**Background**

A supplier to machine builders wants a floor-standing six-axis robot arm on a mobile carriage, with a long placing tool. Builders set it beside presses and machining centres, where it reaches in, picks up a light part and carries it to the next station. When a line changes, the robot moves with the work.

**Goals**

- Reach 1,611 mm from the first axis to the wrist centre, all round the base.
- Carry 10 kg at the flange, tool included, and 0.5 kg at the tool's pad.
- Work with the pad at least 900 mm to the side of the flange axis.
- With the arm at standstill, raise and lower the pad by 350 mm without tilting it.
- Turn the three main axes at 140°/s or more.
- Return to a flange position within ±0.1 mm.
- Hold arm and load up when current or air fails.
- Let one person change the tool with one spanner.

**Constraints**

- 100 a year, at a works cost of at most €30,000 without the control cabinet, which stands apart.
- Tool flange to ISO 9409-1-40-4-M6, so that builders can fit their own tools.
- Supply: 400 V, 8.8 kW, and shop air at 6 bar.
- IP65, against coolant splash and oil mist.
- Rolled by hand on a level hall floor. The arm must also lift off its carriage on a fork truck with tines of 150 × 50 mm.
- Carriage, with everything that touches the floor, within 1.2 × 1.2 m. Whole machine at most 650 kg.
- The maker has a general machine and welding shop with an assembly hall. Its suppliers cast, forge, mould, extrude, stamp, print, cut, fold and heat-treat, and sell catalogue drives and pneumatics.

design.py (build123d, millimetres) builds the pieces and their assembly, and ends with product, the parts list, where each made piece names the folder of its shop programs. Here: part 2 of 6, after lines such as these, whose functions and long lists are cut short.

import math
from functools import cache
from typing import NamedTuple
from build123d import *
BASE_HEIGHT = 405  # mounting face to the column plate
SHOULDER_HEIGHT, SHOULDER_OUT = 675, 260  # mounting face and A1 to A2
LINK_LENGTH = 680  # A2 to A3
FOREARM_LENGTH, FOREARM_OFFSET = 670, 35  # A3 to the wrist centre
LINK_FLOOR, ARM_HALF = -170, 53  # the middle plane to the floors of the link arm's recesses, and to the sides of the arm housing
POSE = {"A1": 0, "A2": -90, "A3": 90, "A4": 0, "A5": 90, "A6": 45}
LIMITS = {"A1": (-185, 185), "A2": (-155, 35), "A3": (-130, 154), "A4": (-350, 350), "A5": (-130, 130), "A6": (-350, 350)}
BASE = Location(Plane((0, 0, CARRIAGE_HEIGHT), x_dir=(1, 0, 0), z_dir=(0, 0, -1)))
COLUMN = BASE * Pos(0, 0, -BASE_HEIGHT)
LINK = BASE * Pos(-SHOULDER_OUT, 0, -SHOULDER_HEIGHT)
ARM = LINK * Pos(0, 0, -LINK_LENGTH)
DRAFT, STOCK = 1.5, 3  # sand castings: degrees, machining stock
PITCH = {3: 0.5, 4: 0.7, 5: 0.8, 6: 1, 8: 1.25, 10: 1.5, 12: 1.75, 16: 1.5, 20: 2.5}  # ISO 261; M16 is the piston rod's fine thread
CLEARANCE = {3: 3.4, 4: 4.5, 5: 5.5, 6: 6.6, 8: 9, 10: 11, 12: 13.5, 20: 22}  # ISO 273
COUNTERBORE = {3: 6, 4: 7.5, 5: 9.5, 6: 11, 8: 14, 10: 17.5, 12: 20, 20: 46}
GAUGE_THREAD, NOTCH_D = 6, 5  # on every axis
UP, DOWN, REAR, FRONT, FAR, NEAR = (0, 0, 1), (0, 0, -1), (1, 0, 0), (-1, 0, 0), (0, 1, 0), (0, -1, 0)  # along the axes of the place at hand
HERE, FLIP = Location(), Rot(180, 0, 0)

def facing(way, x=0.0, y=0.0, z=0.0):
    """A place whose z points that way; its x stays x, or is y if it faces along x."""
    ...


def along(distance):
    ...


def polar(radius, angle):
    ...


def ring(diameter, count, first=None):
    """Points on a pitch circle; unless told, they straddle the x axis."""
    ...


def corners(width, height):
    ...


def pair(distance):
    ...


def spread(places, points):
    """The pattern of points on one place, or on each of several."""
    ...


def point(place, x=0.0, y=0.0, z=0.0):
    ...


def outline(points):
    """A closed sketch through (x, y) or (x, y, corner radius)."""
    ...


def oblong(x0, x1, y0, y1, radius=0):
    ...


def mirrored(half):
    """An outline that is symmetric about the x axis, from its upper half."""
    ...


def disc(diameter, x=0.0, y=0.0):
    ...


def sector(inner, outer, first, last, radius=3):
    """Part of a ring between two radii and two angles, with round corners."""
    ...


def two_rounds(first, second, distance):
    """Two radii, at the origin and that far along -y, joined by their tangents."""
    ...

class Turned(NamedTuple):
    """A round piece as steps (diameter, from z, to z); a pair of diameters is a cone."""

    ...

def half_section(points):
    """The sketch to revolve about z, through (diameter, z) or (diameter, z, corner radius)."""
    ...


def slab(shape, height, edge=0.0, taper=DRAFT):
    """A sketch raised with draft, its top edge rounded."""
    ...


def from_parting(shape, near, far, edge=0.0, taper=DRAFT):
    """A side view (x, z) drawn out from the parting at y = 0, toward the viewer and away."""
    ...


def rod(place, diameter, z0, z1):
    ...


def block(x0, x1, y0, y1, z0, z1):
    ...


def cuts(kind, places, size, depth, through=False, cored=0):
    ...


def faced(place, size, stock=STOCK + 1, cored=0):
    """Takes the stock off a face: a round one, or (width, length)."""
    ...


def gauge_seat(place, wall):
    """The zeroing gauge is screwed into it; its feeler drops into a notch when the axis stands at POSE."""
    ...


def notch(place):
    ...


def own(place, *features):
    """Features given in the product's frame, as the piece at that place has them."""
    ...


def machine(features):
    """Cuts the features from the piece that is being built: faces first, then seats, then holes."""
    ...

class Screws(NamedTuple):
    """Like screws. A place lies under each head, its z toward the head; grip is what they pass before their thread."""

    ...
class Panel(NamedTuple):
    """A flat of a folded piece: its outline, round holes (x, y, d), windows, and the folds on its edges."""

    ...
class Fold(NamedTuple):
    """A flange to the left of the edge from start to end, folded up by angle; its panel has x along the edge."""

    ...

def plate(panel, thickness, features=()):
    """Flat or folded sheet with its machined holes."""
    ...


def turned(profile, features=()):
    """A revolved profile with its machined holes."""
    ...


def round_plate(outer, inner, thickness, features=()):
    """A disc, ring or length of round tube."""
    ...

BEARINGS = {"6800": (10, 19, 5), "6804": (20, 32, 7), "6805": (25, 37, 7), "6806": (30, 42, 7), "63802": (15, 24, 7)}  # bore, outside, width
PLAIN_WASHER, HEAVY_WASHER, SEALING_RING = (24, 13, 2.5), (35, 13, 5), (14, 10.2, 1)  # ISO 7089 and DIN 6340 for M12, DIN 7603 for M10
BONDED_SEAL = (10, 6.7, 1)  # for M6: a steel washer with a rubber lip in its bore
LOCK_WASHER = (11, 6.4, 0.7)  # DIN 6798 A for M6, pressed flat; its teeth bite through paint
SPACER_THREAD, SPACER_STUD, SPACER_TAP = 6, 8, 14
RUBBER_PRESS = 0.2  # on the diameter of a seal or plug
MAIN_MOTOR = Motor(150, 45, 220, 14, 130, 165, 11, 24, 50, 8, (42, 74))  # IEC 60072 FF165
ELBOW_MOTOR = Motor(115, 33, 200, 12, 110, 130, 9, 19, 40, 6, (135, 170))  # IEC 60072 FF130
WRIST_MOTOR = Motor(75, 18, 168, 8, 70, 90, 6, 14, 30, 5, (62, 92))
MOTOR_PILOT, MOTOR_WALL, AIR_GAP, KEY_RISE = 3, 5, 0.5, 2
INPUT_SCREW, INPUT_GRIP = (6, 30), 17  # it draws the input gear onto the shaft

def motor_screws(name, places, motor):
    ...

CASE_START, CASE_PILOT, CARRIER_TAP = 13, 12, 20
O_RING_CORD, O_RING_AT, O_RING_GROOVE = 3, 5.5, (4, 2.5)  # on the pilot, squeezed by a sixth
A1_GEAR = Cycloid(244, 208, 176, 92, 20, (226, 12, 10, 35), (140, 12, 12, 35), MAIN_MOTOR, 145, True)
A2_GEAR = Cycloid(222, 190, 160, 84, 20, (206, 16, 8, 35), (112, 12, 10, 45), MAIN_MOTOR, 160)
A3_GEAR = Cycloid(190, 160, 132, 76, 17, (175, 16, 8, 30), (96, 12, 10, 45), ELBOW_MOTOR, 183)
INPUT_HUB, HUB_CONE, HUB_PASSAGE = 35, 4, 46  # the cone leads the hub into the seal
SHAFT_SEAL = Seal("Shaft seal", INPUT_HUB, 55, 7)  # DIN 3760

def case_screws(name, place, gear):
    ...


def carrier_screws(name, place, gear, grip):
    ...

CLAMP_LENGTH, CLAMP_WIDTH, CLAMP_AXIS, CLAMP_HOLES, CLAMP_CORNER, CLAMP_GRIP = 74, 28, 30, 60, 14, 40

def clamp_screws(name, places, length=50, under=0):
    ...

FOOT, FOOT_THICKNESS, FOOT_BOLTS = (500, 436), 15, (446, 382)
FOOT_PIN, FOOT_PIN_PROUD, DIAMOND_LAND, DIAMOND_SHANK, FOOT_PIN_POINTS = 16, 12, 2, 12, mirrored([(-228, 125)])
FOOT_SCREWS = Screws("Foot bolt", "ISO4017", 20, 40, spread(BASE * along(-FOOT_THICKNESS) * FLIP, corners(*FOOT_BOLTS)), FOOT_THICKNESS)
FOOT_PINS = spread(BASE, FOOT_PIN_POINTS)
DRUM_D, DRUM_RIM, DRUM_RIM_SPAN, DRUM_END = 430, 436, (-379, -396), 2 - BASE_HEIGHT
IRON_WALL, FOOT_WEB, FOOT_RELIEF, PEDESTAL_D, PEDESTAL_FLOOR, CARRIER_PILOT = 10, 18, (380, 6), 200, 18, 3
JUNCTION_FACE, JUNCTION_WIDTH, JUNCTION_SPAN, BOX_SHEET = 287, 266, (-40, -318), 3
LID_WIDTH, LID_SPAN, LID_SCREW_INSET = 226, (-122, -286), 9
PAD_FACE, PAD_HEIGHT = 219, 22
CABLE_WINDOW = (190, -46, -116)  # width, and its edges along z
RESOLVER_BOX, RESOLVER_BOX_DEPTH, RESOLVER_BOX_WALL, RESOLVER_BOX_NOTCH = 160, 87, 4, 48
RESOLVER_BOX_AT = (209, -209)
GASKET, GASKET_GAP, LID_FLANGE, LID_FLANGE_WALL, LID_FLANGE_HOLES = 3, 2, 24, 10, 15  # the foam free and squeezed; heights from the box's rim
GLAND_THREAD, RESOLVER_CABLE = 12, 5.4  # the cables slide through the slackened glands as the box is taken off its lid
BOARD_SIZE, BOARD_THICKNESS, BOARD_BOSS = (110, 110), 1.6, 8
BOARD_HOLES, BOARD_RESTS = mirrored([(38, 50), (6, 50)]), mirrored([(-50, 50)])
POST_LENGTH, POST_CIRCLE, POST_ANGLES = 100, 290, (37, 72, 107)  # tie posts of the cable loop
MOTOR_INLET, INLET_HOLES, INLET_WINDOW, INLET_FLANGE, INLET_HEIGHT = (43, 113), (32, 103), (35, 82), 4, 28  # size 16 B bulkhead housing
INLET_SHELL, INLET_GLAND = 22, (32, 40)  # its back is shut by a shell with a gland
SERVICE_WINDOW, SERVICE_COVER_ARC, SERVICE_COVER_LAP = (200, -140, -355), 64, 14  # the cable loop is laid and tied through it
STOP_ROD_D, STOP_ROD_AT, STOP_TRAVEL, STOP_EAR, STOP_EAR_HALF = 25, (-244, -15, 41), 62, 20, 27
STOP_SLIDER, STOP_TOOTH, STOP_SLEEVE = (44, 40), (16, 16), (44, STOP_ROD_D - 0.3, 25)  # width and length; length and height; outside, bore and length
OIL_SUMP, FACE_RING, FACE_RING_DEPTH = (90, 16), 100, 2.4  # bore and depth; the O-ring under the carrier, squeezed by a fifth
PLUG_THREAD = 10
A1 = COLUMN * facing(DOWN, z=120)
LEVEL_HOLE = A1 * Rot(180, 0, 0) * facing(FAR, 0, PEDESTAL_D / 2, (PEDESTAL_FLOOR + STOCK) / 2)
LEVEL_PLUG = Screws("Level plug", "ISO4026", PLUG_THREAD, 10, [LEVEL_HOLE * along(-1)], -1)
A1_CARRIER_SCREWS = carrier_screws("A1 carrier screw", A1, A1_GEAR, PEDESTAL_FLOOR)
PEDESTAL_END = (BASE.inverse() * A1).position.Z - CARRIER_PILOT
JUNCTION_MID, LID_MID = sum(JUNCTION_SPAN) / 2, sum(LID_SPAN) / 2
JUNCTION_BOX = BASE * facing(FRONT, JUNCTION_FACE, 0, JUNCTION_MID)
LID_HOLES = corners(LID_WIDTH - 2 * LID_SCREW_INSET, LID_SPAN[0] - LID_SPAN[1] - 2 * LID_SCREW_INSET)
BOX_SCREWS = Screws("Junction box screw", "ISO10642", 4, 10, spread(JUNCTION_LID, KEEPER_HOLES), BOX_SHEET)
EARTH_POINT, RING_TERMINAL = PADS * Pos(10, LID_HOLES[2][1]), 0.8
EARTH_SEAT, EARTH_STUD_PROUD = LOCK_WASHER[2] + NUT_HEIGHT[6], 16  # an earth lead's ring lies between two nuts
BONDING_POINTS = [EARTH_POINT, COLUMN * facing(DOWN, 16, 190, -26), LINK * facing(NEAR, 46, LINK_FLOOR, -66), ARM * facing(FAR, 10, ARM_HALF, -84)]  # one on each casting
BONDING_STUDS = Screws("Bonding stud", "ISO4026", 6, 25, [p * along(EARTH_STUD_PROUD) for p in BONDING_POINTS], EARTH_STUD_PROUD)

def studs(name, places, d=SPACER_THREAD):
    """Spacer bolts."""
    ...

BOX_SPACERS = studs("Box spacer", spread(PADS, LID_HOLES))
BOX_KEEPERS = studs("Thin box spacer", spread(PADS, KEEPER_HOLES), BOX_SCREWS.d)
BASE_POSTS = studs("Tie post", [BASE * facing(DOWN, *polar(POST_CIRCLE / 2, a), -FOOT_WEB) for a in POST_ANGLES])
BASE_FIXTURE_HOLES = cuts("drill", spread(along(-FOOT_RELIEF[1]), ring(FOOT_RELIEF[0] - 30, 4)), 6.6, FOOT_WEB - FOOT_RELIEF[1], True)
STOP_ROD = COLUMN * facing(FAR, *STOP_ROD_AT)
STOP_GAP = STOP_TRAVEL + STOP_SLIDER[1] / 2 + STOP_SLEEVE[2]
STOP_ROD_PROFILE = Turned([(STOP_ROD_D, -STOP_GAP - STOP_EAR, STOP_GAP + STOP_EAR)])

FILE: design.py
STOP_ROD_SCREWS = Screws("Stop rod screw", "ISO4026", 8, 12, spread(STOP_ROD * facing(FRONT, -STOP_ROD_D / 2 - 12), mirrored([(0, STOP_GAP + STOP_EAR / 2)])), 0)
STOP_TOOTH_TIP = -STOP_SLIDER[0] / 2 - STOP_TOOTH[1]
STOP_SLIDER_CUTS = [*cuts("face", spread(facing(DOWN, z=STOP_TOOTH_TIP), mirrored([(0, STOP_TOOTH[0] / 2 + 10)])), (STOP_SLIDER[0] + 4, 20), STOP_TOOTH[1]),
                    *cuts("bore", facing(FAR, y=STOP_SLIDER[1] / 2), STOP_ROD_D + 0.2, STOP_SLIDER[1], True)]
SERVICE_COVER = BASE * Rot(0, 0, 90 - SERVICE_COVER_ARC / 2) * Pos(DRUM_D / 2 + BOX_SHEET, 0, SERVICE_WINDOW[2] - SERVICE_COVER_LAP) * Rot(0, -90, 0)
SERVICE_COVER_HEIGHT = SERVICE_WINDOW[1] - SERVICE_WINDOW[2] + 2 * SERVICE_COVER_LAP
SERVICE_COVER_PANEL = Panel(oblong(0, SERVICE_COVER_HEIGHT, -10, 0), folds=[Fold((0, 0), (SERVICE_COVER_HEIGHT, 0), SERVICE_COVER_ARC, DRUM_D / 2, Panel(oblong(0, SERVICE_COVER_HEIGHT, 0, 10)))])
SERVICE_SCREWS = Screws("Service cover screw", "ISO7380", 6, 12, [BASE * Rot(0, 0, 90 + turn) * facing(REAR, DRUM_D / 2 + BOX_SHEET, 0, z)
                                                                  for turn, _ in pair(SERVICE_COVER_ARC - 4) for z in SERVICE_WINDOW[1:]], BOX_SHEET)
SERVICE_COVER_CUTS = own(SERVICE_COVER, SERVICE_SCREWS.clear(end=BOX_SHEET + 1))
A1_GAUGE = COLUMN * facing(DOWN, *polar((DRUM_D - IRON_WALL) / 2, 140))
BASE_PAD_CUTS = own(BASE, BOX_SPACERS.tapped(), BOX_KEEPERS.tapped(), BONDING_STUDS.first(1).tapped(), SERVICE_SCREWS.tapped(through=IRON_WALL + 1),
                    cuts("ream", [STOP_ROD * side * along(STOP_GAP + STOP_EAR) for side in (HERE, FLIP)], STOP_ROD_D, STOP_EAR, True),
                    cuts("tap", [p * along(1) for p in STOP_ROD_SCREWS.places], STOP_ROD_SCREWS.d, STOP_ROD_SCREWS.length + 2, True),
                    cuts("drill", LEVEL_HOLE, PLUG_THREAD - PITCH[PLUG_THREAD], (PEDESTAL_D - OIL_SUMP[0]) / 2 + 2, True), LEVEL_PLUG.tapped())
BASE_CUTS = [
    *faced(HERE, (FOOT[0] + 20, FOOT[1] + 20), 6),
    *faced(facing(DOWN, z=DRUM_END), DRUM_RIM + 4, 4, cored=DRUM_D - 3 * IRON_WALL),
    *own(BASE, faced(A1 * along(CARRIER_PILOT), PEDESTAL_D + 8, 4, cored=A1_GEAR.carrier - 20),
         cuts("seat", A1 * along(CARRIER_PILOT), A1_GEAR.carrier, CARRIER_PILOT, cored=OIL_SUMP[0]), A1_CARRIER_SCREWS.clear_from_behind(),
         cuts("recess", A1, FACE_RING + 2 * O_RING_CORD, FACE_RING_DEPTH, cored=OIL_SUMP[0]),
         cuts("counterbore", [p * along(STOCK + 1) for p in A1_CARRIER_SCREWS.places], 24, STOCK + 1), cuts("ream", FOOT_PINS, FOOT_PIN, FOOT_PIN_PROUD + 0.5),
         notch(A1_GAUGE * along(-BASE_HEIGHT - DRUM_END)),
         *[faced(p, 42, 5, cored=CLEARANCE[FOOT_SCREWS.d]) for p in FOOT_SCREWS.places], FOOT_SCREWS.clear_from_behind(),
         cuts("tap", [p * along(FOOT_RELIEF[1] - FOOT_WEB) * FLIP for p in BASE_POSTS.places], SPACER_THREAD, FOOT_WEB - FOOT_RELIEF[1], True)),
]


@cache
def base_casting():
    """The outside with its stock, and the cores with their prints. It parts at y = 0."""
    inside, (rim_top, rim_bottom) = DRUM_D - 2 * IRON_WALL, DRUM_RIM_SPAN
    sump, sump_floor = OIL_SUMP[0], PEDESTAL_END + CARRIER_PILOT + OIL_SUMP[1]
    with BuildPart() as outside:
        revolve(half_section([(0, 0), (DRUM_D, 0), (DRUM_D, rim_top, 2.5), (DRUM_RIM, rim_top - 1),
                              (DRUM_RIM, rim_bottom + 1), (DRUM_D, rim_bottom, 2.5), (DRUM_D, DRUM_END - STOCK), (0, DRUM_END - 3 * STOCK)]), Axis.Z)
        add(from_parting(outline(oblong(-FOOT[0] / 2 - 5, FOOT[0] / 2 + 5, -FOOT_THICKNESS - 6, 5.8)), FOOT[1] / 2, FOOT[1] / 2, 1.5, 1))
        for _, z in LID_HOLES[1:3]:
            pad = oblong(DRUM_D / 3, PAD_FACE + 6, LID_MID + z - PAD_HEIGHT / 2 - 2, LID_MID + z + PAD_HEIGHT / 2 + 2)
            add(from_parting(outline(pad), LID_WIDTH / 2 + 4, LID_WIDTH / 2 + 4, 3) & block(0, PAD_FACE, -DRUM_D, DRUM_D, DRUM_END, 0))
        rod_x, rod_y, rod_z = (BASE.inverse() * STOP_ROD).position
        ears = outline(oblong(rod_x - STOP_EAR_HALF, -DRUM_D / 3, rod_z - STOP_EAR_HALF, rod_z + STOP_EAR_HALF, 14))
        add(from_parting(ears, STOP_GAP + STOP_EAR - rod_y, STOP_GAP + STOP_EAR + rod_y, 3))
    with BuildPart() as cable_room:
        revolve(half_section([(PEDESTAL_D, -FOOT_WEB, 8), (inside, -FOOT_WEB, 8), (inside, DRUM_END - 60), (0, DRUM_END - 66), (0, sump_floor), (sump, sump_floor, 3),
                              (sump, PEDESTAL_END), (A1_GEAR.carrier - 16, PEDESTAL_END), (A1_GEAR.carrier - 10, PEDESTAL_END - STOCK), (PEDESTAL_D, PEDESTAL_END - STOCK)]), Axis.Z)
        width, top, bottom = CABLE_WINDOW
        extrude(facing(REAR, PEDESTAL_D / 2 + 20) * outline(oblong(-width / 2, width / 2, bottom, top, 25)), DRUM_D / 2 - PEDESTAL_D / 2 + 10)
        width, top, bottom = SERVICE_WINDOW
        add(facing(FAR, y=DRUM_D / 2 - 50) * slab(outline(oblong(-width / 2, width / 2, -top, -bottom, 30)), 80))
    with BuildPart() as pedestal_room:
        (relief, sunk), bore, floor = FOOT_RELIEF, PEDESTAL_D - 2 * IRON_WALL, PEDESTAL_END + CARRIER_PILOT + PEDESTAL_FLOOR + STOCK
        revolve(half_section([(0, 66), (relief, 60), (relief, -sunk, 3), (bore, -sunk), (bore, floor, 6),
                              (sump + 2 * IRON_WALL, floor, 2), (sump + IRON_WALL, sump_floor + IRON_WALL, 6), (0, sump_floor + IRON_WALL)]), Axis.Z)
    track = oblong(rod_x - 2 * STOP_EAR_HALF, rod_x + STOP_SLIDER[0], rod_z - STOP_EAR_HALF - 8, rod_z + STOP_EAR_HALF + 8)
    stop_room = from_parting(outline(track), STOP_GAP - rod_y, STOP_GAP + rod_y) & block(2 * rod_x, rod_x + STOP_SLIDER[0] / 2 + 1, -DRUM_D, DRUM_D, 2 * DRUM_END, 0)
    return outside.part, [cable_room.part, pedestal_room.part, stop_room]


def casting(mould, features):
    """A sand casting: its outside less its cores, then machined."""
    outside, cores = mould
    with BuildPart() as piece:
        add(outside)
        for core in cores:
            add(core, mode=Mode.SUBTRACT)
        machine(features)
    return piece.part


def make_base():
    return casting(base_casting(), BASE_FIXTURE_HOLES + BASE_PAD_CUTS + BASE_CUTS)


def make_service_cover():
    return plate(SERVICE_COVER_PANEL, BOX_SHEET, SERVICE_COVER_CUTS)


def make_stop_rod():
    return turned(STOP_ROD_PROFILE)


def make_stop_slider():
    with BuildPart() as slider:
        extrude(along(STOP_TOOTH_TIP) * outline(corners(*STOP_SLIDER)), STOP_SLIDER[0] + STOP_TOOTH[1])
        machine(STOP_SLIDER_CUTS)
    return slider.part


RESOLVER_LID = BASE * facing(NEAR, RESOLVER_BOX_AT[0], -JUNCTION_WIDTH / 2, RESOLVER_BOX_AT[1])
RESOLVER_CASE = RESOLVER_LID * along(BOX_SHEET + GASKET_GAP)
RESOLVER_BOSSES = [(x, y) for x in (-16, 61) for y in (-71, 71)]
RESOLVER_PASSAGE = oblong(-20, 62, -52, 52)
RESOLVER_PLUGS = [(22, 15 * k - 37.5) for k in range(6)]
GLAND_POINTS = [(x + 9 * (-1) ** k, y) for k, (x, y) in enumerate(RESOLVER_PLUGS)]
GLANDS = [p * FLIP for p in spread(RESOLVER_LID, GLAND_POINTS)]
REBATE_FLOOR, LID_PLAY = RESOLVER_BOX / 2 - BOX_SHEET, 0.25
LID_START, LID_END, LID_HALF = RESOLVER_BOX_NOTCH - RESOLVER_BOX / 2, RESOLVER_BOX / 2 - 8, REBATE_FLOOR + LID_PLAY - BOX_SHEET
RESOLVER_RIM = mirrored([(LID_START, LID_HALF), (RESOLVER_BOX / 2, LID_HALF, 4)])
RESOLVER_LID_HOLES = mirrored([(4, 60), (40, 60)])
LID_FLANGE_PANEL = Panel(oblong(0, LID_END - LID_START, 0, LID_FLANGE + GASKET_GAP - BOX_SHEET - 1))
RESOLVER_LID_PANEL = Panel(RESOLVER_RIM, [*[(x, y, CLEARANCE[4]) for x, y in RESOLVER_LID_HOLES], *[(x, y, GLAND_THREAD + 0.3) for x, y in GLAND_POINTS]],
                           folds=[Fold((a, y), (b, y), 90, BOX_SHEET, LID_FLANGE_PANEL) for a, b, y in ((LID_START, LID_END, LID_HALF), (LID_END, LID_START, -LID_HALF))])
RESOLVER_GASKET = Panel(RESOLVER_RIM, windows=[oblong(-22, 70, -67, 67, 6)])
RESOLVER_LID_SCREWS = Screws("Resolver lid screw", "ISO7380", 4, 12, spread(RESOLVER_LID * along(BOX_SHEET), RESOLVER_LID_HOLES), 2 * BOX_SHEET)
RESOLVER_BOX_SCREWS = Screws("Resolver box screw", "ISO10642", 4, 10, [RESOLVER_CASE * facing(way, x, 0, LID_FLANGE_HOLES) * along(RESOLVER_BOX / 2 + LID_PLAY)
                                                                     for way in (FAR, NEAR) for x, _ in RESOLVER_BOSSES[::2]], BOX_SHEET + LID_PLAY)
RESOLVER_LID_CUTS = own(RESOLVER_LID, RESOLVER_BOX_SCREWS.clear())
BOARD = RESOLVER_CASE * along(RESOLVER_BOX_DEPTH - RESOLVER_BOX_WALL - BOARD_BOSS) * FLIP
BOARD_SCREWS = Screws("Board screw", "ISO4762", 3, 6, spread(BOARD * along(BOARD_THICKNESS), BOARD_HOLES), BOARD_THICKNESS)
SOCKET_FACE, SOCKET_THREAD, SOCKET_WALL = RESOLVER_BOX / 2 - 3, 20, 4.3
DATA_SOCKETS = [RESOLVER_CASE * facing(REAR, SOCKET_FACE, y, 33) for y in (-38, 8)]
BOX_VENT = RESOLVER_CASE * facing(REAR, SOCKET_FACE, 46, 33)
FAR_WALL = BASE * facing(FAR, 240, JUNCTION_WIDTH / 2)
INLET = FAR_WALL * Pos(0, 236)
SIGNAL_SOCKET = FAR_WALL * Pos(-22, 150)
AIR_HOSE, AIR_BORE, AIR_THREAD = 6, 4, 14
AIR_INLETS = spread(FAR_WALL, [(16, 138), (16, 162)])
AIR_BAR, AIR_INLET_HEIGHT = 6, 14  # shop air
SOCKET_NUTS = [p * along(-wall) * FLIP for p, wall in ((DATA_SOCKETS[0], SOCKET_WALL), (DATA_SOCKETS[1], SOCKET_WALL), (SIGNAL_SOCKET, BOX_SHEET))]
BOX_EARTH_STUD = Screws("Box earth stud", "ISO4017", 6, 20, [FAR_WALL * Pos(-40, 250)], BOX_SHEET)
EARTH_POINTS = [*BONDING_POINTS, BOX_EARTH_STUD.places[0] * along(-BOX_SHEET) * FLIP]
EARTH_NUTS = [place * along(z) for place in EARTH_POINTS for z in (LOCK_WASHER[2], EARTH_SEAT + RING_TERMINAL)]
INLET_SCREWS = Screws("Inlet screw", "ISO4762", 4, 12, spread(INLET * along(INLET_FLANGE), corners(*INLET_HOLES)), INLET_FLANGE + BOX_SHEET)


def junction_panel():
    """The end face with four flanges; the upper and lower ones are cut to the drum."""
    bend = 2 * BOX_SHEET
    width, height = JUNCTION_WIDTH - 2 * bend, JUNCTION_SPAN[0] - JUNCTION_SPAN[1] - 2 * bend
    depth = round(JUNCTION_FACE - bend - math.sqrt((DRUM_D / 2 + 1) ** 2 - (JUNCTION_WIDTH / 2 - BOX_SHEET) ** 2))
    a, b, c, d = corners(width, height)
    side, cap = Panel(oblong(0, height, 0, depth)), Panel(oblong(0, width, 0, depth), [(width / 2, JUNCTION_FACE - bend, DRUM_D + 2)])
    folds = [Fold(a, d, 90, BOX_SHEET, side), Fold(c, b, 90, BOX_SHEET, side), Fold(d, c, 90, BOX_SHEET, cap), Fold(b, a, 90, BOX_SHEET, cap)]

    def on(fold, place):
        return point((JUNCTION_BOX * fold.beyond(BOX_SHEET)).inverse() * place)[:2]

    far_holes = [(*on(folds[0], SIGNAL_SOCKET), SOCKET_THREAD + 0.3), *[(*on(folds[0], p), AIR_THREAD + 0.3) for p in AIR_INLETS], (*on(folds[0], EARTH_POINTS[-1]), CLEARANCE[6])]
    near_holes = [(*on(folds[1], p), CLEARANCE[4]) for p in RESOLVER_LID_SCREWS.places]
    folds[0] = folds[0]._replace(panel=side._replace(holes=far_holes, windows=[[(*on(folds[0], p), 3) for p in spread(INLET, corners(*INLET_WINDOW))]]))
    folds[1] = folds[1]._replace(panel=side._replace(holes=near_holes, windows=[[(*on(folds[1], RESOLVER_CASE * Pos(x, y)), 12) for x, y, _ in RESOLVER_PASSAGE]]))
    window = [(x - math.copysign(10, x), JUNCTION_MID - LID_MID + y - math.copysign(10, y), 10) for x, y in LID_HOLES]
    return Panel([a, b, c, d], [(x, JUNCTION_MID - LID_MID + y, CLEARANCE[6]) for x, y in LID_HOLES], [window], folds)


JUNCTION_BOX_CUTS = own(JUNCTION_BOX, INLET_SCREWS.clear(start=INLET_FLANGE), BOX_SCREWS.clear())


def make_junction_box():
    return plate(junction_panel(), BOX_SHEET, JUNCTION_BOX_CUTS)


def make_junction_lid():
    return plate(Panel([(x, y, 4) for x, y in corners(LID_WIDTH, LID_SPAN[0] - LID_SPAN[1])], [(x, y, CLEARANCE[6]) for x, y in LID_HOLES]), BOX_SHEET)


RESOLVER_BOX_CUTS = [
    *faced(FLIP, (RESOLVER_BOX + 20, RESOLVER_BOX + 20)),
    *cuts("face", spread(FLIP, mirrored([(0, REBATE_FLOOR + 8)])), (RESOLVER_BOX + 4, 16), LID_FLANGE),
    *own(RESOLVER_CASE, BOARD_SCREWS.tapped(), cuts("counterbore", [p * along(3) for p in DATA_SOCKETS], 32, 3), cuts("drill", DATA_SOCKETS, SOCKET_THREAD + 0.3, 8, True),
         cuts("counterbore", BOX_VENT * along(3), 22, 3), cuts("drill", BOX_VENT, GLAND_THREAD + 0.3, 8, True)),
]
RESOLVER_BOX_THREADS = own(RESOLVER_CASE, RESOLVER_BOX_SCREWS.tapped())


@cache
def resolver_box_casting():
    """An open box that parts at its rim; one wall slants to clear the drum."""
    half, wall, depth, rim = RESOLVER_BOX / 2, RESOLVER_BOX_WALL, RESOLVER_BOX_DEPTH + STOCK, along(-STOCK)
    with BuildSketch() as room:
        add(outline(oblong(wall - half, half - wall - 2, LID_FLANGE_WALL - half, half - LID_FLANGE_WALL, 6)))
        with Locations(*[(x, y + math.copysign(10, y)) for x, y in RESOLVER_BOSSES[:2]]):
            SlotCenterToCenter(20, 18, rotation=90, mode=Mode.SUBTRACT)
        with Locations(*[(x + 10, y + math.copysign(10, y)) for x, y in RESOLVER_BOSSES[2:]]):
            RectangleRounded(38, 38, 9, mode=Mode.SUBTRACT)
    with BuildPart() as core:
        add([rim * slab(room.sketch, depth - wall), (rim * slab(room.sketch, 25)).mirror(Plane(rim))])
        add([facing(DOWN, x, y, RESOLVER_BOX_DEPTH - wall) * slab(disc(8), BOARD_BOSS) for x, y in BOARD_HOLES + BOARD_RESTS], mode=Mode.SUBTRACT)
        outer, inner = RESOLVER_BOX_NOTCH - STOCK, RESOLVER_BOX_NOTCH + wall + 2
        slant = [(outer - half + STOCK, -STOCK), (inner - half + STOCK, -STOCK), (-half, inner), (-half, outer)]
        extrude(Plane.XZ * outline(slant), half, both=True, mode=Mode.SUBTRACT)
    return rim * slab(outline(oblong(-half, half, -half, half, 9)), depth, 4), [core.part]

DRUM_NOTCH = cuts("face", Pos(-RESOLVER_BOX / 2 - 3, 0, -3) * Rot(0, -135, 0), (2.2 * RESOLVER_BOX_NOTCH, RESOLVER_BOX + 20), round((RESOLVER_BOX_NOTCH + 6) / math.sqrt(2)))


def make_resolver_box():
    return casting(resolver_box_casting(), RESOLVER_BOX_CUTS + DRUM_NOTCH + RESOLVER_BOX_THREADS)


def make_resolver_lid():
    return plate(RESOLVER_LID_PANEL, BOX_SHEET, RESOLVER_LID_CUTS)


def make_resolver_gasket():
    return plate(RESOLVER_GASKET, GASKET)


def make_gland():
    with BuildPart() as gland:
        revolve(Turned([(GLAND_THREAD, -8, 5.5), (16.7, 5.5, 16), ((16.7, 12), 16, 22)]).section(), Axis.Z)
        with BuildSketch():
            RegularPolygon(7.5, 6, major_radius=False)
        extrude(amount=3.5)
        add(rod(HERE, RESOLVER_CABLE, -8, 22), mode=Mode.SUBTRACT)
    return gland.part


def make_vent_plug():
    """A membrane under its cap lets the sealed box breathe."""
    with BuildPart() as vent:
        revolve(Turned([(GLAND_THREAD, -10, 4), (17, 4, 7)]).section(), Axis.Z)
        with BuildSketch():
            RegularPolygon(8.5, 6, major_radius=False)
        extrude(amount=3)
    return vent.part


def make_resolver_board():
    return plate(Panel(corners(*BOARD_SIZE), [(x, y, 3.2) for x, y in BOARD_HOLES]), BOARD_THICKNESS)


def make_motor_inlet():
    with BuildPart() as inlet:
        extrude(outline([(x, y, 4) for x, y in corners(*MOTOR_INLET)]), INLET_FLANGE)
        extrude(outline([(x, y, 5) for x, y in corners(MOTOR_INLET[0], INLET_WINDOW[1] + 8)]), INLET_HEIGHT)
        extrude(outline([(x, y, 3) for x, y in corners(INLET_WINDOW[0] - 1, INLET_WINDOW[1] - 1)]), -INLET_SHELL)
        extrude(disc(INLET_GLAND[0]), -INLET_GLAND[1])
        extrude(along(INLET_HEIGHT) * outline(corners(*INLET_WINDOW)), -14, mode=Mode.SUBTRACT)
        machine(own(INLET, INLET_SCREWS.clear()))
    return inlet.part


BULKHEAD_INSIDE = 12


def make_bulkhead(thread, collar, height, mouth, bore=0):
    """A panel socket or air union: collar and mouth outside, thread through the wall."""
    with BuildPart() as body:
        revolve(Turned([(thread, -BULKHEAD_INSIDE, 0), (collar, 0, 5), (collar - 5, 5, height)]).section(), Axis.Z)
        add(rod(HERE, mouth, height // 3, height), mode=Mode.SUBTRACT)
        if bore:
            add(rod(HERE, bore, -BULKHEAD_INSIDE, height), mode=Mode.SUBTRACT)
    return body.part


def make_lock_nut(thread):
    with BuildPart() as nut:
        with BuildSketch():
            RegularPolygon(thread / 2 + 2, 6, major_radius=False)
            Circle(thread / 2, mode=Mode.SUBTRACT)
        extrude(amount=3)
    return nut.part


# ================================================================ Rotating column (z from the underside of its plate toward the floor)
COLUMN_PLATE_D, COLUMN_PLATE_X, COLUMN_PLATE_THICKNESS = 484, -26, 12
BOWL_D, BOWL_WALL, COLLAR_D = 280, 10, 254
SHOULDER_R, SHOULDER_NEAR, SHOULDER_FAR, SHOULDER_WALL = 130, 75, 105, 10
SHOULDER_Z = BASE_HEIGHT - SHOULDER_HEIGHT
COLUMN_FRONT = [(-200, -8), (-SHOULDER_OUT - SHOULDER_R, -198)]
COLUMN_BACK = [(-72, -241), (13, -155), (115, -109), (150, -94), (150, -8)]
HOSE_RIB, HOSE_RIB_Y = [(105, -10), (217, -10), (217, -56), (200, -87), (105, -87)], (45, 60)
REAR_TAB = (266, 95, 48)  # reach, to the near and the far side
FORK_PAD, FORK_HOLES, FORK_SEAT, FORK_AT = 186, (120, 30), -24, (250, 280)  # each fork plate lies on a pad so wide
FORK_ROOT, FORK_NECK, FORK_SHOULDER, FORK_TONGUE = -30, 85, 50, (14, 39, -104)
CABLE_SLOT_CIRCLE, CABLE_SLOT_WIDTH, CABLE_SLOT_ANGLES = 344, 62, (-62, 48)
COLUMN_POST_SEAT, SHORT_POST_LENGTH = 5, 70
BOWL_RIB, BOWL_RIB_FACE, RIM_BLOCK, RIM_BLOCK_FACE = oblong(-91, -79, -245, -8), 119, oblong(146, 172, -28, -8), 160
SLANTED_RIBS = [([(-142, -158), (-126, -166), (-100, -112), (-116, -104)], 30), ([(-216, -80), (-203, -86), (-182, -42), (-195, -36)], 14)]  # outline and height
SHOULDER_BOSS_D, SHOULDER_BOSS_AT = 22, (62, -125)  # from A2
# At A2 and A3 a lug on the link arm carries two buffers. They meet lugs on column and arm housing just past the ends of the range
BUFFER_D, BUFFER_HEIGHT, BUFFER_STUD, BUFFER_Y, BUFFER_ANGLE = 40, 35, (8, 16), -104, 27
A2_STOP_RADIUS, A3_STOP_RADIUS, STOP_OVERRUN = 135, 121, 1
STOP_LUG_ANGLE, STOP_LUG_FACE, STOP_LUG_SPAN, ARM_LUG_AT = 20, 124, (-16, 18), 180
GAUGE_Y = -88

A2 = LINK * facing(FAR, y=-130)
A3 = ARM * facing(FAR, y=-130)
A1_MOTOR = A1 * along(A1_GEAR.motor_at) * FLIP * Rot(0, 0, 90)
A2_MOTOR = A2 * along(A2_GEAR.motor_at) * FLIP * Rot(0, 0, 90)
A3_MOTOR = A3 * along(A3_GEAR.motor_at) * FLIP * Rot(0, 0, 180)
A1_CASE_SCREWS = case_screws("A1 case screw", A1, A1_GEAR)
A2_CASE_SCREWS = case_screws("A2 case screw", A2, A2_GEAR)
MAIN_MOTOR_SCREWS = motor_screws("Main motor screw", [A1_MOTOR, A2_MOTOR], MAIN_MOTOR)
# A bonded seal under each screw's head keeps the oil out of the input gear's bore and keyway
INPUT_SEALS = [place * along(motor.shaft_length + INPUT_GRIP) for place, motor in ((A1_MOTOR, MAIN_MOTOR), (A2_MOTOR, MAIN_MOTOR), (A3_MOTOR, ELBOW_MOTOR))]
INPUT_SCREWS = Screws("Input gear screw", "ISO4762", *INPUT_SCREW, [p * along(BONDED_SEAL[2]) for p in INPUT_SEALS], INPUT_GRIP + BONDED_SEAL[2])
MOTOR_WEB = 22
SHAFT_SEALS = [*[m * along(MOTOR_PILOT + 3 + SHAFT_SEAL.width) * FLIP for m in (A1_MOTOR, A2_MOTOR)], A3 * along(A3_GEAR.length + 2)]
STOP_TURN = BUFFER_ANGLE + STOP_OVERRUN + STOP_LUG_ANGLE / 2
LINK_LUGS_AT = (-90, ARM_LUG_AT - LIMITS["A3"][1] + POSE["A3"] - STOP_TURN)
COLUMN_LUGS_AT = [LINK_LUGS_AT[0] - limit + POSE["A2"] + side * STOP_TURN for limit, side in zip(LIMITS["A2"], (1, -1))]
A2_GAUGE, A3_GAUGE = (place * Rot(0, -angle, 0) * facing(REAR, y=GAUGE_Y) for place, angle in zip((LINK, ARM), LINK_LUGS_AT))


def stop_lug(radius, angle):
    """As seen along its axis."""
    return sector(radius + STOP_LUG_SPAN[0], radius + STOP_LUG_SPAN[1], angle - STOP_LUG_ANGLE / 2 - 1, angle + STOP_LUG_ANGLE / 2 + 1, 7)


FORK_PLATE_THICKNESS, FORK_PLATE_HALF, FORK_PLATE_REACH = 8, 190, 270
POCKET_WIDTH, POCKET_LENGTH, POCKET_HEIGHT, POCKET_SHEET, POCKET_SPACING = 78, 196, 91, 6, 258
FORK_PLATES = [COLUMN * facing(DOWN, 0, -FORK_AT[0], FORK_SEAT), COLUMN * Rot(0, 0, 180) * facing(DOWN, 0, -FORK_AT[1], FORK_SEAT)]
FORK_POCKETS = spread([p * Pos(0, FORK_PLATE_REACH - POCKET_LENGTH / 2 - 2, -POCKET_HEIGHT) for p in FORK_PLATES], pair(POCKET_SPACING))
FORK_SCREWS = Screws("Fork plate screw", "ISO4762", 10, 25, spread([p * along(FORK_PLATE_THICKNESS) for p in FORK_PLATES], corners(*FORK_HOLES)), FORK_PLATE_THICKNESS)
FORK_CLAMP_POINTS, CLAMP_SPACER = [(38, 66), (32, -66)], 20
COLUMN_CLAMPS = [FORK_PLATES[0] * Pos(x, y, FORK_PLATE_THICKNESS + lift) * Rot(0, 0, 90) for (x, y), lift in zip(FORK_CLAMP_POINTS, (CLAMP_SPACER, 0))]
A2_DRAIN, DRAIN_SEAT = COLUMN * facing(FAR, -180, 42, -52), 2  # at the foot of the hollow under the shoulder, which is the gear's sump
OIL_PORTS = [*spread(A1_MOTOR * FLIP, [(0, 86), (0, -86)]), A2_MOTOR * FLIP * Pos(0, 86), A2_DRAIN]  # A1: filler and vent; A2: filler at the oil's level, and drain
OIL_PLUGS = Screws("Oil plug", "ISO4762", PLUG_THREAD, 12, [p * along(SEALING_RING[2]) for p in OIL_PORTS], SEALING_RING[2])
COLUMN_POSTS = studs("Short tie post", [COLUMN * Pos(*polar(POST_CIRCLE / 2, a), -COLUMN_POST_SEAT) for a in POST_ANGLES[1:]])


def reducer_seat(place, gear):
    seat = place * along(gear.seat) * FLIP
    return faced(seat, gear.outside + 12 + 12 * (gear == A1_GEAR), STOCK + 3.5, cored=gear.body) + cuts("gland", seat, gear.pilot, CASE_PILOT, cored=gear.body)


def motor_seat(place, motor, cored):
    return cuts("seat", place * FLIP, motor.pilot, MOTOR_PILOT + 1, cored=cored)


COLUMN_FIXTURE_HOLES = cuts("drill", spread(HERE, corners(FORK_HOLES[0], 2 * FORK_AT[0] - 100) + mirrored([(-180, 160), (100, 190)])), 6.6, 34, True)
COLUMN_CUTS = [
    *own(COLUMN, reducer_seat(A1, A1_GEAR), reducer_seat(A2, A2_GEAR), A1_CASE_SCREWS.tapped(), A2_CASE_SCREWS.tapped(),
         *[faced(m * FLIP, 212, cored=HUB_PASSAGE - 2 * STOCK) + motor_seat(m, MAIN_MOTOR, HUB_PASSAGE - 2 * STOCK) for m in (A1_MOTOR, A2_MOTOR)],
         cuts("seat", [m * along(MOTOR_PILOT + 1) * FLIP for m in (A1_MOTOR, A2_MOTOR)], SHAFT_SEAL.outside, SHAFT_SEAL.width + 2, cored=HUB_PASSAGE - 2 * STOCK),
         MAIN_MOTOR_SCREWS.tapped(), cuts("counterbore", A2_DRAIN * along(DRAIN_SEAT), COUNTERBORE[PLUG_THREAD], DRAIN_SEAT), OIL_PLUGS.first(3).tapped(through=MOTOR_WEB + 2),
         OIL_PLUGS.first(1, 3).tapped(through=SHOULDER_WALL), FORK_SCREWS.tapped(through=-FORK_SEAT),
         *[faced(p, (FORK_PAD + 4, 80), 5) for p in FORK_PLATES], COLUMN_POSTS.tapped(),
         cuts("counterbore", [p * along(COLUMN_POST_SEAT) for p in COLUMN_POSTS.places], 14, COLUMN_POST_SEAT), faced(BONDING_POINTS[1], 44),
         BONDING_STUDS.first(1, 1).tapped()),
]
COLUMN_GAUGE_CUTS = own(COLUMN, gauge_seat(A1_GAUGE * along(18.5), 16), notch(A2_GAUGE * along(A2_GEAR.outside / 2 + 1.3)))


def column_side():
    """The column as seen along A2."""
    centre, corner = Vector(-SHOULDER_OUT, SHOULDER_Z), Vector(*COLUMN_BACK[0])
    leave = math.degrees(math.atan2((corner - centre).Y, (corner - centre).X) - math.acos(SHOULDER_R / (corner - centre).length))
    arc = [centre + Vector(*polar(SHOULDER_R, a)) for a in (180, 270, leave)]
    with BuildSketch() as side:
        with BuildLine():
            ThreePointArc(*arc)
            Polyline(arc[-1], *COLUMN_BACK, *COLUMN_FRONT, arc[0])
        make_face()
    return side.sketch


def fork_pad(reach):
    """Drawn out toward the viewer; a shallow channel clears the tongue of the fork plate."""
    half, top, bottom, floor, (left, right, _) = FORK_PAD / 2, -0.5, FORK_SEAT - 10, FORK_SEAT - 2, FORK_TONGUE
    with BuildPart() as pad:
        for x0, x1, z in ((-half, left, bottom), (right, half, bottom), (left - 20, right + 20, floor)):
            add(facing(NEAR) * slab(outline(oblong(x0, x1, z, top)), reach, 3))
    return pad.part


@cache
def column_casting():
    """It parts at y = 0; the underside of the plate keeps its draft."""
    a1, a2 = COLUMN.inverse() * A1, COLUMN.inverse() * A2
    plate_r, fall = COLUMN_PLATE_D / 2, COLUMN_PLATE_D / 2 * math.tan(math.radians(DRAFT))
    shoulder = column_side() & outline(oblong(-2 * SHOULDER_OUT, COLUMN_BACK[0][0] - 8, 2 * SHOULDER_Z, 0))
    with BuildPart() as turntable:
        add(from_parting(outline(oblong(-300, 300, -COLUMN_PLATE_THICKNESS - 2 * fall + 3, 0)), plate_r + 1, plate_r + 1))
        add(rod(Pos(COLUMN_PLATE_X, 0), COLUMN_PLATE_D, -40, 10), mode=Mode.INTERSECT)
    with BuildPart() as outside:
        add(from_parting(column_side(), BOWL_D / 2 + 1, BOWL_D / 2 + 1))
        add(rod(HERE, BOWL_D, 2 * SHOULDER_Z, 0), mode=Mode.INTERSECT)
        add(from_parting(shoulder, SHOULDER_NEAR, SHOULDER_FAR, 4))
        add(turntable.part)
        add(from_parting(outline(oblong(200, REAR_TAB[0], -18, -3)), *REAR_TAB[1:], 3))
        add(from_parting(outline(oblong(DRUM_RIM / 2 + 8, REAR_TAB[0] - 4, -8, 13)), 14, REAR_TAB[2] - 4, 3))
        add([Rot(0, 0, turn) * fork_pad(at - FORK_ROOT + 2) for turn, at in zip((0, 180), FORK_AT)])
        add(from_parting(outline(HOSE_RIB), 4, HOSE_RIB_Y[1], 2))
        seat = a1.position.Z - A1_GEAR.seat
        revolve(half_section([(0, -8), (COLLAR_D, -8), (COLLAR_D, seat + STOCK), (0, seat + 2 * STOCK)]), Axis.Z)
        add(facing(NEAR, -SHOULDER_OUT, 1 - SHOULDER_NEAR, SHOULDER_Z) * slab(disc(A2_GEAR.outside + 3), -a2.position.Y - A2_GEAR.seat - SHOULDER_NEAR + 1 + STOCK))
        add([facing(NEAR, 0, 1 - SHOULDER_NEAR) * slab(outline([(x, z, 3) for x, z in rib]), height, 2) for rib, height in SLANTED_RIBS])
        add([from_parting(outline(BOWL_RIB), BOWL_RIB_FACE, 4, 2), from_parting(outline(RIM_BLOCK), RIM_BLOCK_FACE, 4, 2)])
        add([Pos(-SHOULDER_OUT, 0, SHOULDER_Z) * from_parting(stop_lug(A2_STOP_RADIUS, angle), STOP_LUG_FACE, 6, 2) for angle in COLUMN_LUGS_AT])
        boss = Pos(SHOULDER_BOSS_AT[0] - SHOULDER_OUT, 0, SHOULDER_Z + SHOULDER_BOSS_AT[1])
        revolve(boss * half_section([(0, -0.5), (SHOULDER_BOSS_D, 0, 2), (SHOULDER_BOSS_D, 22), (0, 22)]), Axis(boss))
        motor_face = a2.position.Y + A2_GEAR.motor_at
        add(facing(NEAR, -SHOULDER_OUT, SHOULDER_FAR, SHOULDER_Z) * slab(disc(2 * (SHOULDER_R - SHOULDER_WALL) - 6), SHOULDER_FAR - motor_face - STOCK, 6), mode=Mode.SUBTRACT)
        add(facing(NEAR, 0, SHOULDER_FAR) * slab(outline([(-349, -172, 8), (-213, -36, 8), (-152, -36, 8), (-152, -172, 8)]), SHOULDER_FAR - motor_face - 14, 5), mode=Mode.SUBTRACT)
    with BuildPart() as a1_core:
        floor, room = a1.position.Z - A1_GEAR.motor_at, A1_GEAR.pilot - 2 * STOCK
        revolve(half_section([(0, seat + 53), (room, seat + 50), (room, floor + MOTOR_WEB, 6), (HUB_PASSAGE, floor + MOTOR_WEB), (HUB_PASSAGE, floor - STOCK),
                              (BOWL_D - 2 * BOWL_WALL, floor - STOCK, 6), (BOWL_D - 2 * BOWL_WALL, SHOULDER_Z - 70), (0, SHOULDER_Z - 74)]), Axis.Z)
        add(facing(FAR, 0, BOWL_D / 2 - 25, floor - sum(MAIN_MOTOR.sockets) / 2) * slab(outline(oblong(-24, 24, -38, 38, 18)), 55))
    with BuildPart() as a2_core:
        room, web = A2_GEAR.pilot - 2 * STOCK, A2_GEAR.motor_at - MOTOR_WEB
        revolve(a2 * half_section([(0, -10), (room - 4, -10), (room, A2_GEAR.seat - STOCK), (room, web, 6), (HUB_PASSAGE, web),
                                   (HUB_PASSAGE, A2_GEAR.motor_at + STOCK), (HUB_PASSAGE - 3, A2_GEAR.motor_at + 33), (0, A2_GEAR.motor_at + 33)]), Axis(a2))
        lightening = outline([(-300, -128, 8), (-204, -32, 8), (-150, -32, 8), (-150, -170, 8), (-230, -144, 8)])
        add(from_parting(lightening, SHOULDER_NEAR - SHOULDER_WALL, motor_face + 4, 5))
        add(Pos(0, -28) * from_parting(outline(oblong(-270, -200, -215, -120, 10)), 24, 24, 5))
    with BuildPart() as slot_core:
        with BuildSketch(Plane.XY.offset(-92)):
            first, last = CABLE_SLOT_ANGLES
            SlotArc(Edge.make_circle(CABLE_SLOT_CIRCLE / 2, start_angle=first, end_angle=last), CABLE_SLOT_WIDTH)
        extrude(amount=112)
        extrude(along(-18) * (outline(oblong(100, 240, -20, HOSE_RIB_Y[0])) - disc(BOWL_D + 2)), -74)
        add(block(100, 250, *HOSE_RIB_Y, -100, -4), mode=Mode.SUBTRACT)
    return outside.part, [a1_core.part, a2_core.part, slot_core.part]


def make_rotating_column():
    return casting(column_casting(), COLUMN_FIXTURE_HOLES + COLUMN_CUTS + COLUMN_GAUGE_CUTS)


FORK_PLATE = Panel([(-FORK_NECK, FORK_ROOT, 5), (FORK_TONGUE[0], FORK_ROOT, 4), (FORK_TONGUE[0], FORK_TONGUE[2], 5), (FORK_TONGUE[1], FORK_TONGUE[2], 5),
                    (FORK_TONGUE[1], FORK_ROOT, 4), (FORK_NECK, FORK_ROOT, 5), (FORK_PLATE_HALF, FORK_SHOULDER, 5), (FORK_PLATE_HALF, FORK_PLATE_REACH, 3),
                    (-FORK_PLATE_HALF, FORK_PLATE_REACH, 3), (-FORK_PLATE_HALF, FORK_SHOULDER, 5)],
                   [(x, y, CLEARANCE[FORK_SCREWS.d]) for x, y in corners(*FORK_HOLES)])
FORK_PLATE_CUTS = cuts("tap", spread([Pos(x, y, FORK_PLATE_THICKNESS) * Rot(0, 0, 90) for x, y in FORK_CLAMP_POINTS], pair(CLAMP_HOLES)), 5, FORK_PLATE_THICKNESS, True)


def channel(width, length, height, sheet):
    """A strip folded to a U: length over its legs, which stand height tall."""
    a, b, c, d = corners(width, length - 4 * sheet)
    leg = Panel(oblong(0, width, 0, height - 2 * sheet))
    return Panel([a, b, c, d], folds=[Fold(b, a, 90, sheet, leg), Fold(d, c, 90, sheet, leg)])


FORK_POCKET = channel(POCKET_WIDTH, POCKET_LENGTH, POCKET_HEIGHT, POCKET_SHEET)


def make_fork_plate():
    return plate(FORK_PLATE, FORK_PLATE_THICKNESS, FORK_PLATE_CUTS)


def make_fork_pocket():
    return plate(FORK_POCKET, POCKET_SHEET)


CLAMP_SPACER_CUTS = cuts("drill", spread(along(CLAMP_SPACER), pair(CLAMP_HOLES)), CLEARANCE[5], CLAMP_SPACER, True)


def make_clamp_spacer():
    return plate(Panel(corners(CLAMP_LENGTH, CLAMP_WIDTH + 2)), CLAMP_SPACER, CLAMP_SPACER_CUTS)


def make_stop_buffer():
    with BuildPart() as buffer:
        revolve(half_section([(0, -BUFFER_STUD[1]), (BUFFER_STUD[0], -BUFFER_STUD[1]), (BUFFER_STUD[0], 0), (BUFFER_D, 0), (BUFFER_D, BUFFER_HEIGHT, 4), (0, BUFFER_HEIGHT)]), Axis.Z)
    return buffer.part


# ================================================================ Link arm (origin on A2)
LINK_HUBS = (88, 78)  # radii at A2 and A3
LINK_PARTING, LINK_FACE, LINK_BACK, LINK_TAPER = -140, -127, -132, 8.5
LINK_SIDE = [(-180, 100), (-180, -8), (-234, -83), (-264, -143), (-280, -177), (-280, -437), (-276, -497), (-266, -556), (-243, -603), (-180, -672), (-180, -770)]  # y, z
LINK_RECESSES = ((69, 134), (61, 118))  # radius, and reach toward the other hub
LINK_WALL, LINK_ROOM, HOSE_PASSAGE, CORE_WINDOW, CORE_WINDOWS_Z = 8, (-152, -546), 58, 70, (-250, -450)
HUB_GRIP, HUB_COVER, HUB_COVER_SCREWS_APART = 28, 2, 64
OUTER_CLAMPS_Y, OUTER_CLAMPS_Z, INNER_CLAMP_Z = -279, (-192, -506), -98
HOSE_SLEEVE_D, HOSE_SLEEVE_BORE, HOSE_SLEEVE_Y, HOSE_SLEEVE_SPAN = 80, 70, -218, (-584, -540)  # at the elbow the inner conduit slides in a soft sleeve
HUB_FINS, HUB_FIN_REACH, HUB_FIN_HEIGHT, HUB_BLOCK = ((0, 48), (132, 180)), 110, 4, (16, 12)
LINK_LUG_FACE, LINK_LUG_SIDE = -81, 48

A2_CARRIER_SCREWS = carrier_screws("A2 carrier screw", A2, A2_GEAR, HUB_GRIP)
A3_CARRIER_SCREWS = carrier_screws("A3 carrier screw", A3, A3_GEAR, HUB_GRIP)
HUB_COVERS = [p * facing(NEAR, y=LINK_FLOOR) for p in (LINK, ARM)]
HUB_COVER_SCREWS = Screws("Hub cover screw", "ISO7380", 4, 10, spread([p * along(HUB_COVER) for p in HUB_COVERS], pair(HUB_COVER_SCREWS_APART)), HUB_COVER)
LINK_OUTER_CLAMPS = [LINK * facing(NEAR, 0, OUTER_CLAMPS_Y, z) for z in OUTER_CLAMPS_Z]
LINK_INNER_CLAMP = LINK * facing(NEAR, 0, LINK_FLOOR, INNER_CLAMP_Z)
LINK_LUGS = [(place * facing(FAR, y=LINK_BACK - 1) * Rot(0, 0, -angle), radius) for place, angle, radius in zip((LINK, ARM), LINK_LUGS_AT, (A2_STOP_RADIUS, A3_STOP_RADIUS))]
BUFFER_SEATS = [lug * Rot(0, 0, side * BUFFER_ANGLE) * Pos(radius, -side * BUFFER_HEIGHT) * Rot(side * DRAFT, 0, 0) * facing((0, side, 0), z=BUFFER_Y - LINK_BACK + 1)
                for lug, radius in LINK_LUGS for side in (1, -1)]
BUFFERS = Screws("Stop buffer", "stud", *BUFFER_STUD, BUFFER_SEATS, 0)
CORE_CAPS = [LINK * facing(FAR, 0, LINK_BACK, z) for z in CORE_WINDOWS_Z]
LINK_ARM_CUTS = own(
    LINK, *[faced(axis * along(CARRIER_PILOT), 2 * hub + 10) + cuts("seat", axis * along(CARRIER_PILOT), gear.carrier, CARRIER_PILOT)
            for axis, gear, hub in zip((A2, A3), (A2_GEAR, A3_GEAR), LINK_HUBS)],
    A2_CARRIER_SCREWS.clear(sunk=13), A3_CARRIER_SCREWS.clear(sunk=13), HUB_COVER_SCREWS.tapped(), BONDING_STUDS.first(1, 2).tapped(),
    *[faced(p, (150, CLAMP_WIDTH + 2), 7) for p in LINK_OUTER_CLAMPS],
    clamp_screws("", [*LINK_OUTER_CLAMPS, LINK_INNER_CLAMP]).tapped(),
    cuts("recess", [p * along(1) for p in CORE_CAPS], CORE_WINDOW, LINK_WALL + 3, cored=CORE_WINDOW - 10))


def link_lug(radius):
    """The corners of a wedge whose flanks lie behind the buffers."""
    return mirrored([(*point(Rot(0, 0, BUFFER_ANGLE), radius + r, -BUFFER_HEIGHT)[:2], 4) for r, _ in pair(LINK_LUG_SIDE)])


def link_gauge_seat(place, radius):
    (inner, *_), (outer, *_) = link_lug(radius)[:2]
    return cuts("drill", place * along(outer), GAUGE_THREAD - PITCH[GAUGE_THREAD], outer - inner, True) + cuts("tap", place * along(outer), GAUGE_THREAD, 12)


LINK_LUG_CUTS = own(LINK, BUFFERS.tapped(), link_gauge_seat(A2_GAUGE, A2_STOP_RADIUS), link_gauge_seat(A3_GAUGE, A3_STOP_RADIUS))


def egg(radius, reach):
    """Half a circle, and half an ellipse toward -y."""
    with BuildSketch() as shape:
        Ellipse(radius, reach)
        split(bisect_by=Plane.XZ)
        Circle(radius)
    return shape.sketch


@cache
def link_arm_casting():
    """It parts near its inner face; the core is carried by two prints through that face."""
    parting, height = facing(NEAR, y=LINK_PARTING), LINK_PARTING - min(y for y, _ in LINK_SIDE)
    plan = two_rounds(*LINK_HUBS, LINK_LENGTH)
    with BuildPart() as outside:
        add(parting * slab(plan, height + 1, taper=LINK_TAPER))
        extrude(Plane.YZ * outline([(0, LINK_SIDE[0][1]), *LINK_SIDE, (0, LINK_SIDE[-1][1])]), 100, both=True, mode=Mode.INTERSECT)
        add((parting * slab(plan, LINK_BACK - LINK_PARTING, 3)).mirror(Plane(parting)))
        for hub, z in zip(LINK_HUBS, (0, -LINK_LENGTH)):
            add(facing(FAR, 0, LINK_BACK - 1, z) * slab(disc(2 * hub - 5), LINK_FACE - LINK_BACK + 1 + STOCK))
        add([LINK.inverse() * lug * slab(outline(link_lug(radius)), LINK_LUG_FACE - LINK_BACK + 1, 2) for lug, radius in LINK_LUGS])
        pad = outline([(x, z, 3) for x, z in corners(CLAMP_LENGTH + 4, CLAMP_WIDTH + 1)])
        add(facing(NEAR, 0, OUTER_CLAMPS_Y + 10, OUTER_CLAMPS_Z[1]) * slab(pad, 11))
        blocks = outline([(x, z, 3) for x, z in corners(2 * HUB_FIN_REACH + 4, HUB_BLOCK[0])])
        for shape, proud in (*[(sector(LINK_HUBS[0] - 8, HUB_FIN_REACH, *angles), HUB_FIN_HEIGHT) for angles in HUB_FINS], (blocks, HUB_BLOCK[1])):
            add(Pos(0, LINK_PARTING) * from_parting(shape, proud, 4.5, 1.5))
        for (radius, reach), floor in zip(LINK_RECESSES, (facing(NEAR, y=LINK_FLOOR), facing(NEAR, 0, LINK_FLOOR, -LINK_LENGTH) * Rot(0, 0, 180))):
            loft([floor * egg(radius, reach), floor * along(height) * egg(radius + 5, reach + 8)], ruled=True, mode=Mode.SUBTRACT)
    with BuildPart() as core:
        add(parting * slab(two_rounds(LINK_HUBS[0] - LINK_WALL, LINK_HUBS[1] - LINK_WALL, LINK_LENGTH), height, taper=LINK_TAPER))
        top, bottom = LINK_ROOM
        roof = [(-242, top), (-258, top - 22), (-258, top - 56), (-272, top - 76), (-272, bottom + 110), (-250, bottom + 44), (-250, bottom + 12), (-240, bottom)]
        extrude(Plane.YZ * outline([(0, top), *roof, (0, bottom)]), 100, both=True, mode=Mode.INTERSECT)
        fillet(core.edges(), 4)
        for y, passage, z in zip((LINK_FLOOR - CLAMP_AXIS - 2, HOSE_SLEEVE_Y), (HOSE_PASSAGE, HOSE_SLEEVE_D), LINK_ROOM):
            add(rod(Pos(0, y), passage, z - passage / 2 - 7, z + 36) & outside.part)
        add([facing(FAR, 0, LINK_PARTING - 2, z) * slab(disc(CORE_WINDOW - 5), 45) for z in CORE_WINDOWS_Z])
    return outside.part, [core.part]


def make_link_arm():
    return casting(link_arm_casting(), LINK_ARM_CUTS + LINK_LUG_CUTS)


def hub_cover(radius):
    return round_plate(2 * radius - 4, 0, HUB_COVER, own(HUB_COVERS[0], HUB_COVER_SCREWS.first(2).clear()))


def make_shoulder_cover():
    return hub_cover(LINK_RECESSES[0][0])


def make_elbow_cover():
    return hub_cover(LINK_RECESSES[1][0])


def make_hose_sleeve():
    """Both its mouths are rounded."""
    low, high = HOSE_SLEEVE_SPAN
    outside = HOSE_SLEEVE_D + RUBBER_PRESS
    with BuildPart() as sleeve:
        revolve(half_section([(HOSE_SLEEVE_BORE, low, 4), (outside, low), (outside, high), (HOSE_SLEEVE_BORE, high, 4)]), Axis.Z)
    return sleeve.part


def make_core_cap():
    """Its barb catches behind the wall."""
    barb, tip = -LINK_WALL - 1, -LINK_WALL - 5
    profile = Turned([((CORE_WINDOW - 1, CORE_WINDOW + 3), tip, barb), (CORE_WINDOW + 1, barb, 0)])
    return turned(profile, cuts("recess", facing(DOWN, z=tip), CORE_WINDOW - 7, -tip - 2))


# ================================================================ Arm housing (origin on A3)
ARM_SIDE = [(-86, 96), (20, 110), (79, 161), (100, 170), (138, 170), (138, 82), (164, 82), (164, -11), (157, -11), (157, -100), (-46, -100), (-86, -30)]  # x, z
ARM_BARREL, ARM_WALL, ARM_BOTTOM = 194, 8, -96
TUBE_STATIONS = [(124, -60), (110, -339), (156, -382)]  # diameter, x
ARM_FRONT = TUBE_STATIONS[-1][1]
MOTOR_PITCH = 92.5
WRIST_MOTOR_X = {"A4": 134, "A6": 160, "A5": 153}
BULKHEAD_X, SIDE_WINDOW = (61, 75), (79, 120, -78, 130)
SIDE_COVER, SIDE_COVER_POINTS = (62, 133, -92, 144), [(x, z) for x in (68, 128) for z in (-80, 0, 72)] + [(72, 136), (112, 138)]
FOREARM_CLAMP_POINTS, FOREARM_CLAMP_SEAT = [(-250, 60, 16), (-155, 40, 30)], -25  # x, y and slant: each clamp points along its conduit's bow
CLAMP_PAD_X, CLAMP_PAD_Y, CLAMP_SHELF_TOP = (-292, -112), (-37, 86), -8
TRAY_POST_POINTS, TRAY_POST_LENGTH, TRAY_POST_D = [(x, y) for x in (-26, 124) for y in (-35, 35)], 18, 20
MOUNT_PILOT, MOUNT_CIRCLE, MOUNT_GRIP = 100, 128, 9
BELT_SETTING = 1.5  # the outer motors shift in their seats to tension the belts

FOREARM = ARM * facing(REAR, z=FOREARM_OFFSET)

COUPLING_KEYHOLE = ARM * facing(FAR, SIDE_WINDOW[1] - 1, ARM_HALF, FOREARM_OFFSET + 9)  # a key reaches the clamp screw here
WRIST_MOTORS = {axis: ARM * facing(FRONT, x, 0, FOREARM_OFFSET + k * MOTOR_PITCH) for k, (axis, x) in zip((1, 0, -1), WRIST_MOTOR_X.items())}
WRIST_MOTOR_SCREWS = motor_screws("Wrist motor screw", WRIST_MOTORS.values(), WRIST_MOTOR)
A3_CASE_SCREWS = case_screws("A3 case screw", A3, A3_GEAR)
A3_MOTOR_SCREWS = motor_screws("Elbow motor screw", [A3_MOTOR], ELBOW_MOTOR)
BELT_COVER = ARM * facing(NEAR, y=ARM_HALF + BOX_SHEET)
BELT_COVER_SCREWS = Screws("Belt cover screw", "ISO7380", 4, 10, [p * FLIP for p in spread(BELT_COVER, SIDE_COVER_POINTS)], BOX_SHEET)
FOREARM_CLAMPS = [ARM * facing(DOWN, x, y, FOREARM_CLAMP_SEAT) * Rot(0, 0, slant) for x, y, slant in FOREARM_CLAMP_POINTS]
TRAY_SHEET = 6
TRAY_Z = ARM_BOTTOM - TRAY_POST_LENGTH - TRAY_SHEET
TRAY_SCREWS = Screws("Tray screw", "ISO7380", 6, 35, [ARM * facing(DOWN, x, y, TRAY_Z) for x, y in TRAY_POST_POINTS], TRAY_POST_LENGTH + TRAY_SHEET)
ARM_MOUTH = FOREARM * along(ARM_FRONT) * FLIP
MOUNT_SCREWS = Screws("Wrist mount screw", "ISO4762", 6, 20, spread(ARM_MOUTH * along(MOUNT_GRIP), ring(MOUNT_CIRCLE, 8)), MOUNT_GRIP)
TUBE_BEARING = BEARINGS["6806"]
REAR_BEARING = FOREARM * along(BULKHEAD_X[1] - TUBE_BEARING[2] - 2)
OIL_FLOOR = 12
BLANKING_PLUGS = Screws("Blanking plug", "ISO4026", 6, 8, spread(SHAFT_SEALS[2] * FLIP, ring(SHAFT_SEAL.outside + 16, 4)), 0)
ARM_FIXTURE_HOLES = own(ARM, BLANKING_PLUGS.tapped(through=OIL_FLOOR))
ELBOW_OIL_PORTS = [ARM * facing(way, y=-66) * along(ARM_BARREL / 2) for way in (UP, REAR)]
ELBOW_OIL_PLUGS = Screws("Elbow oil plug", "ISO4026", PLUG_THREAD, 10, [p * along(-1) for p in ELBOW_OIL_PORTS], 0)
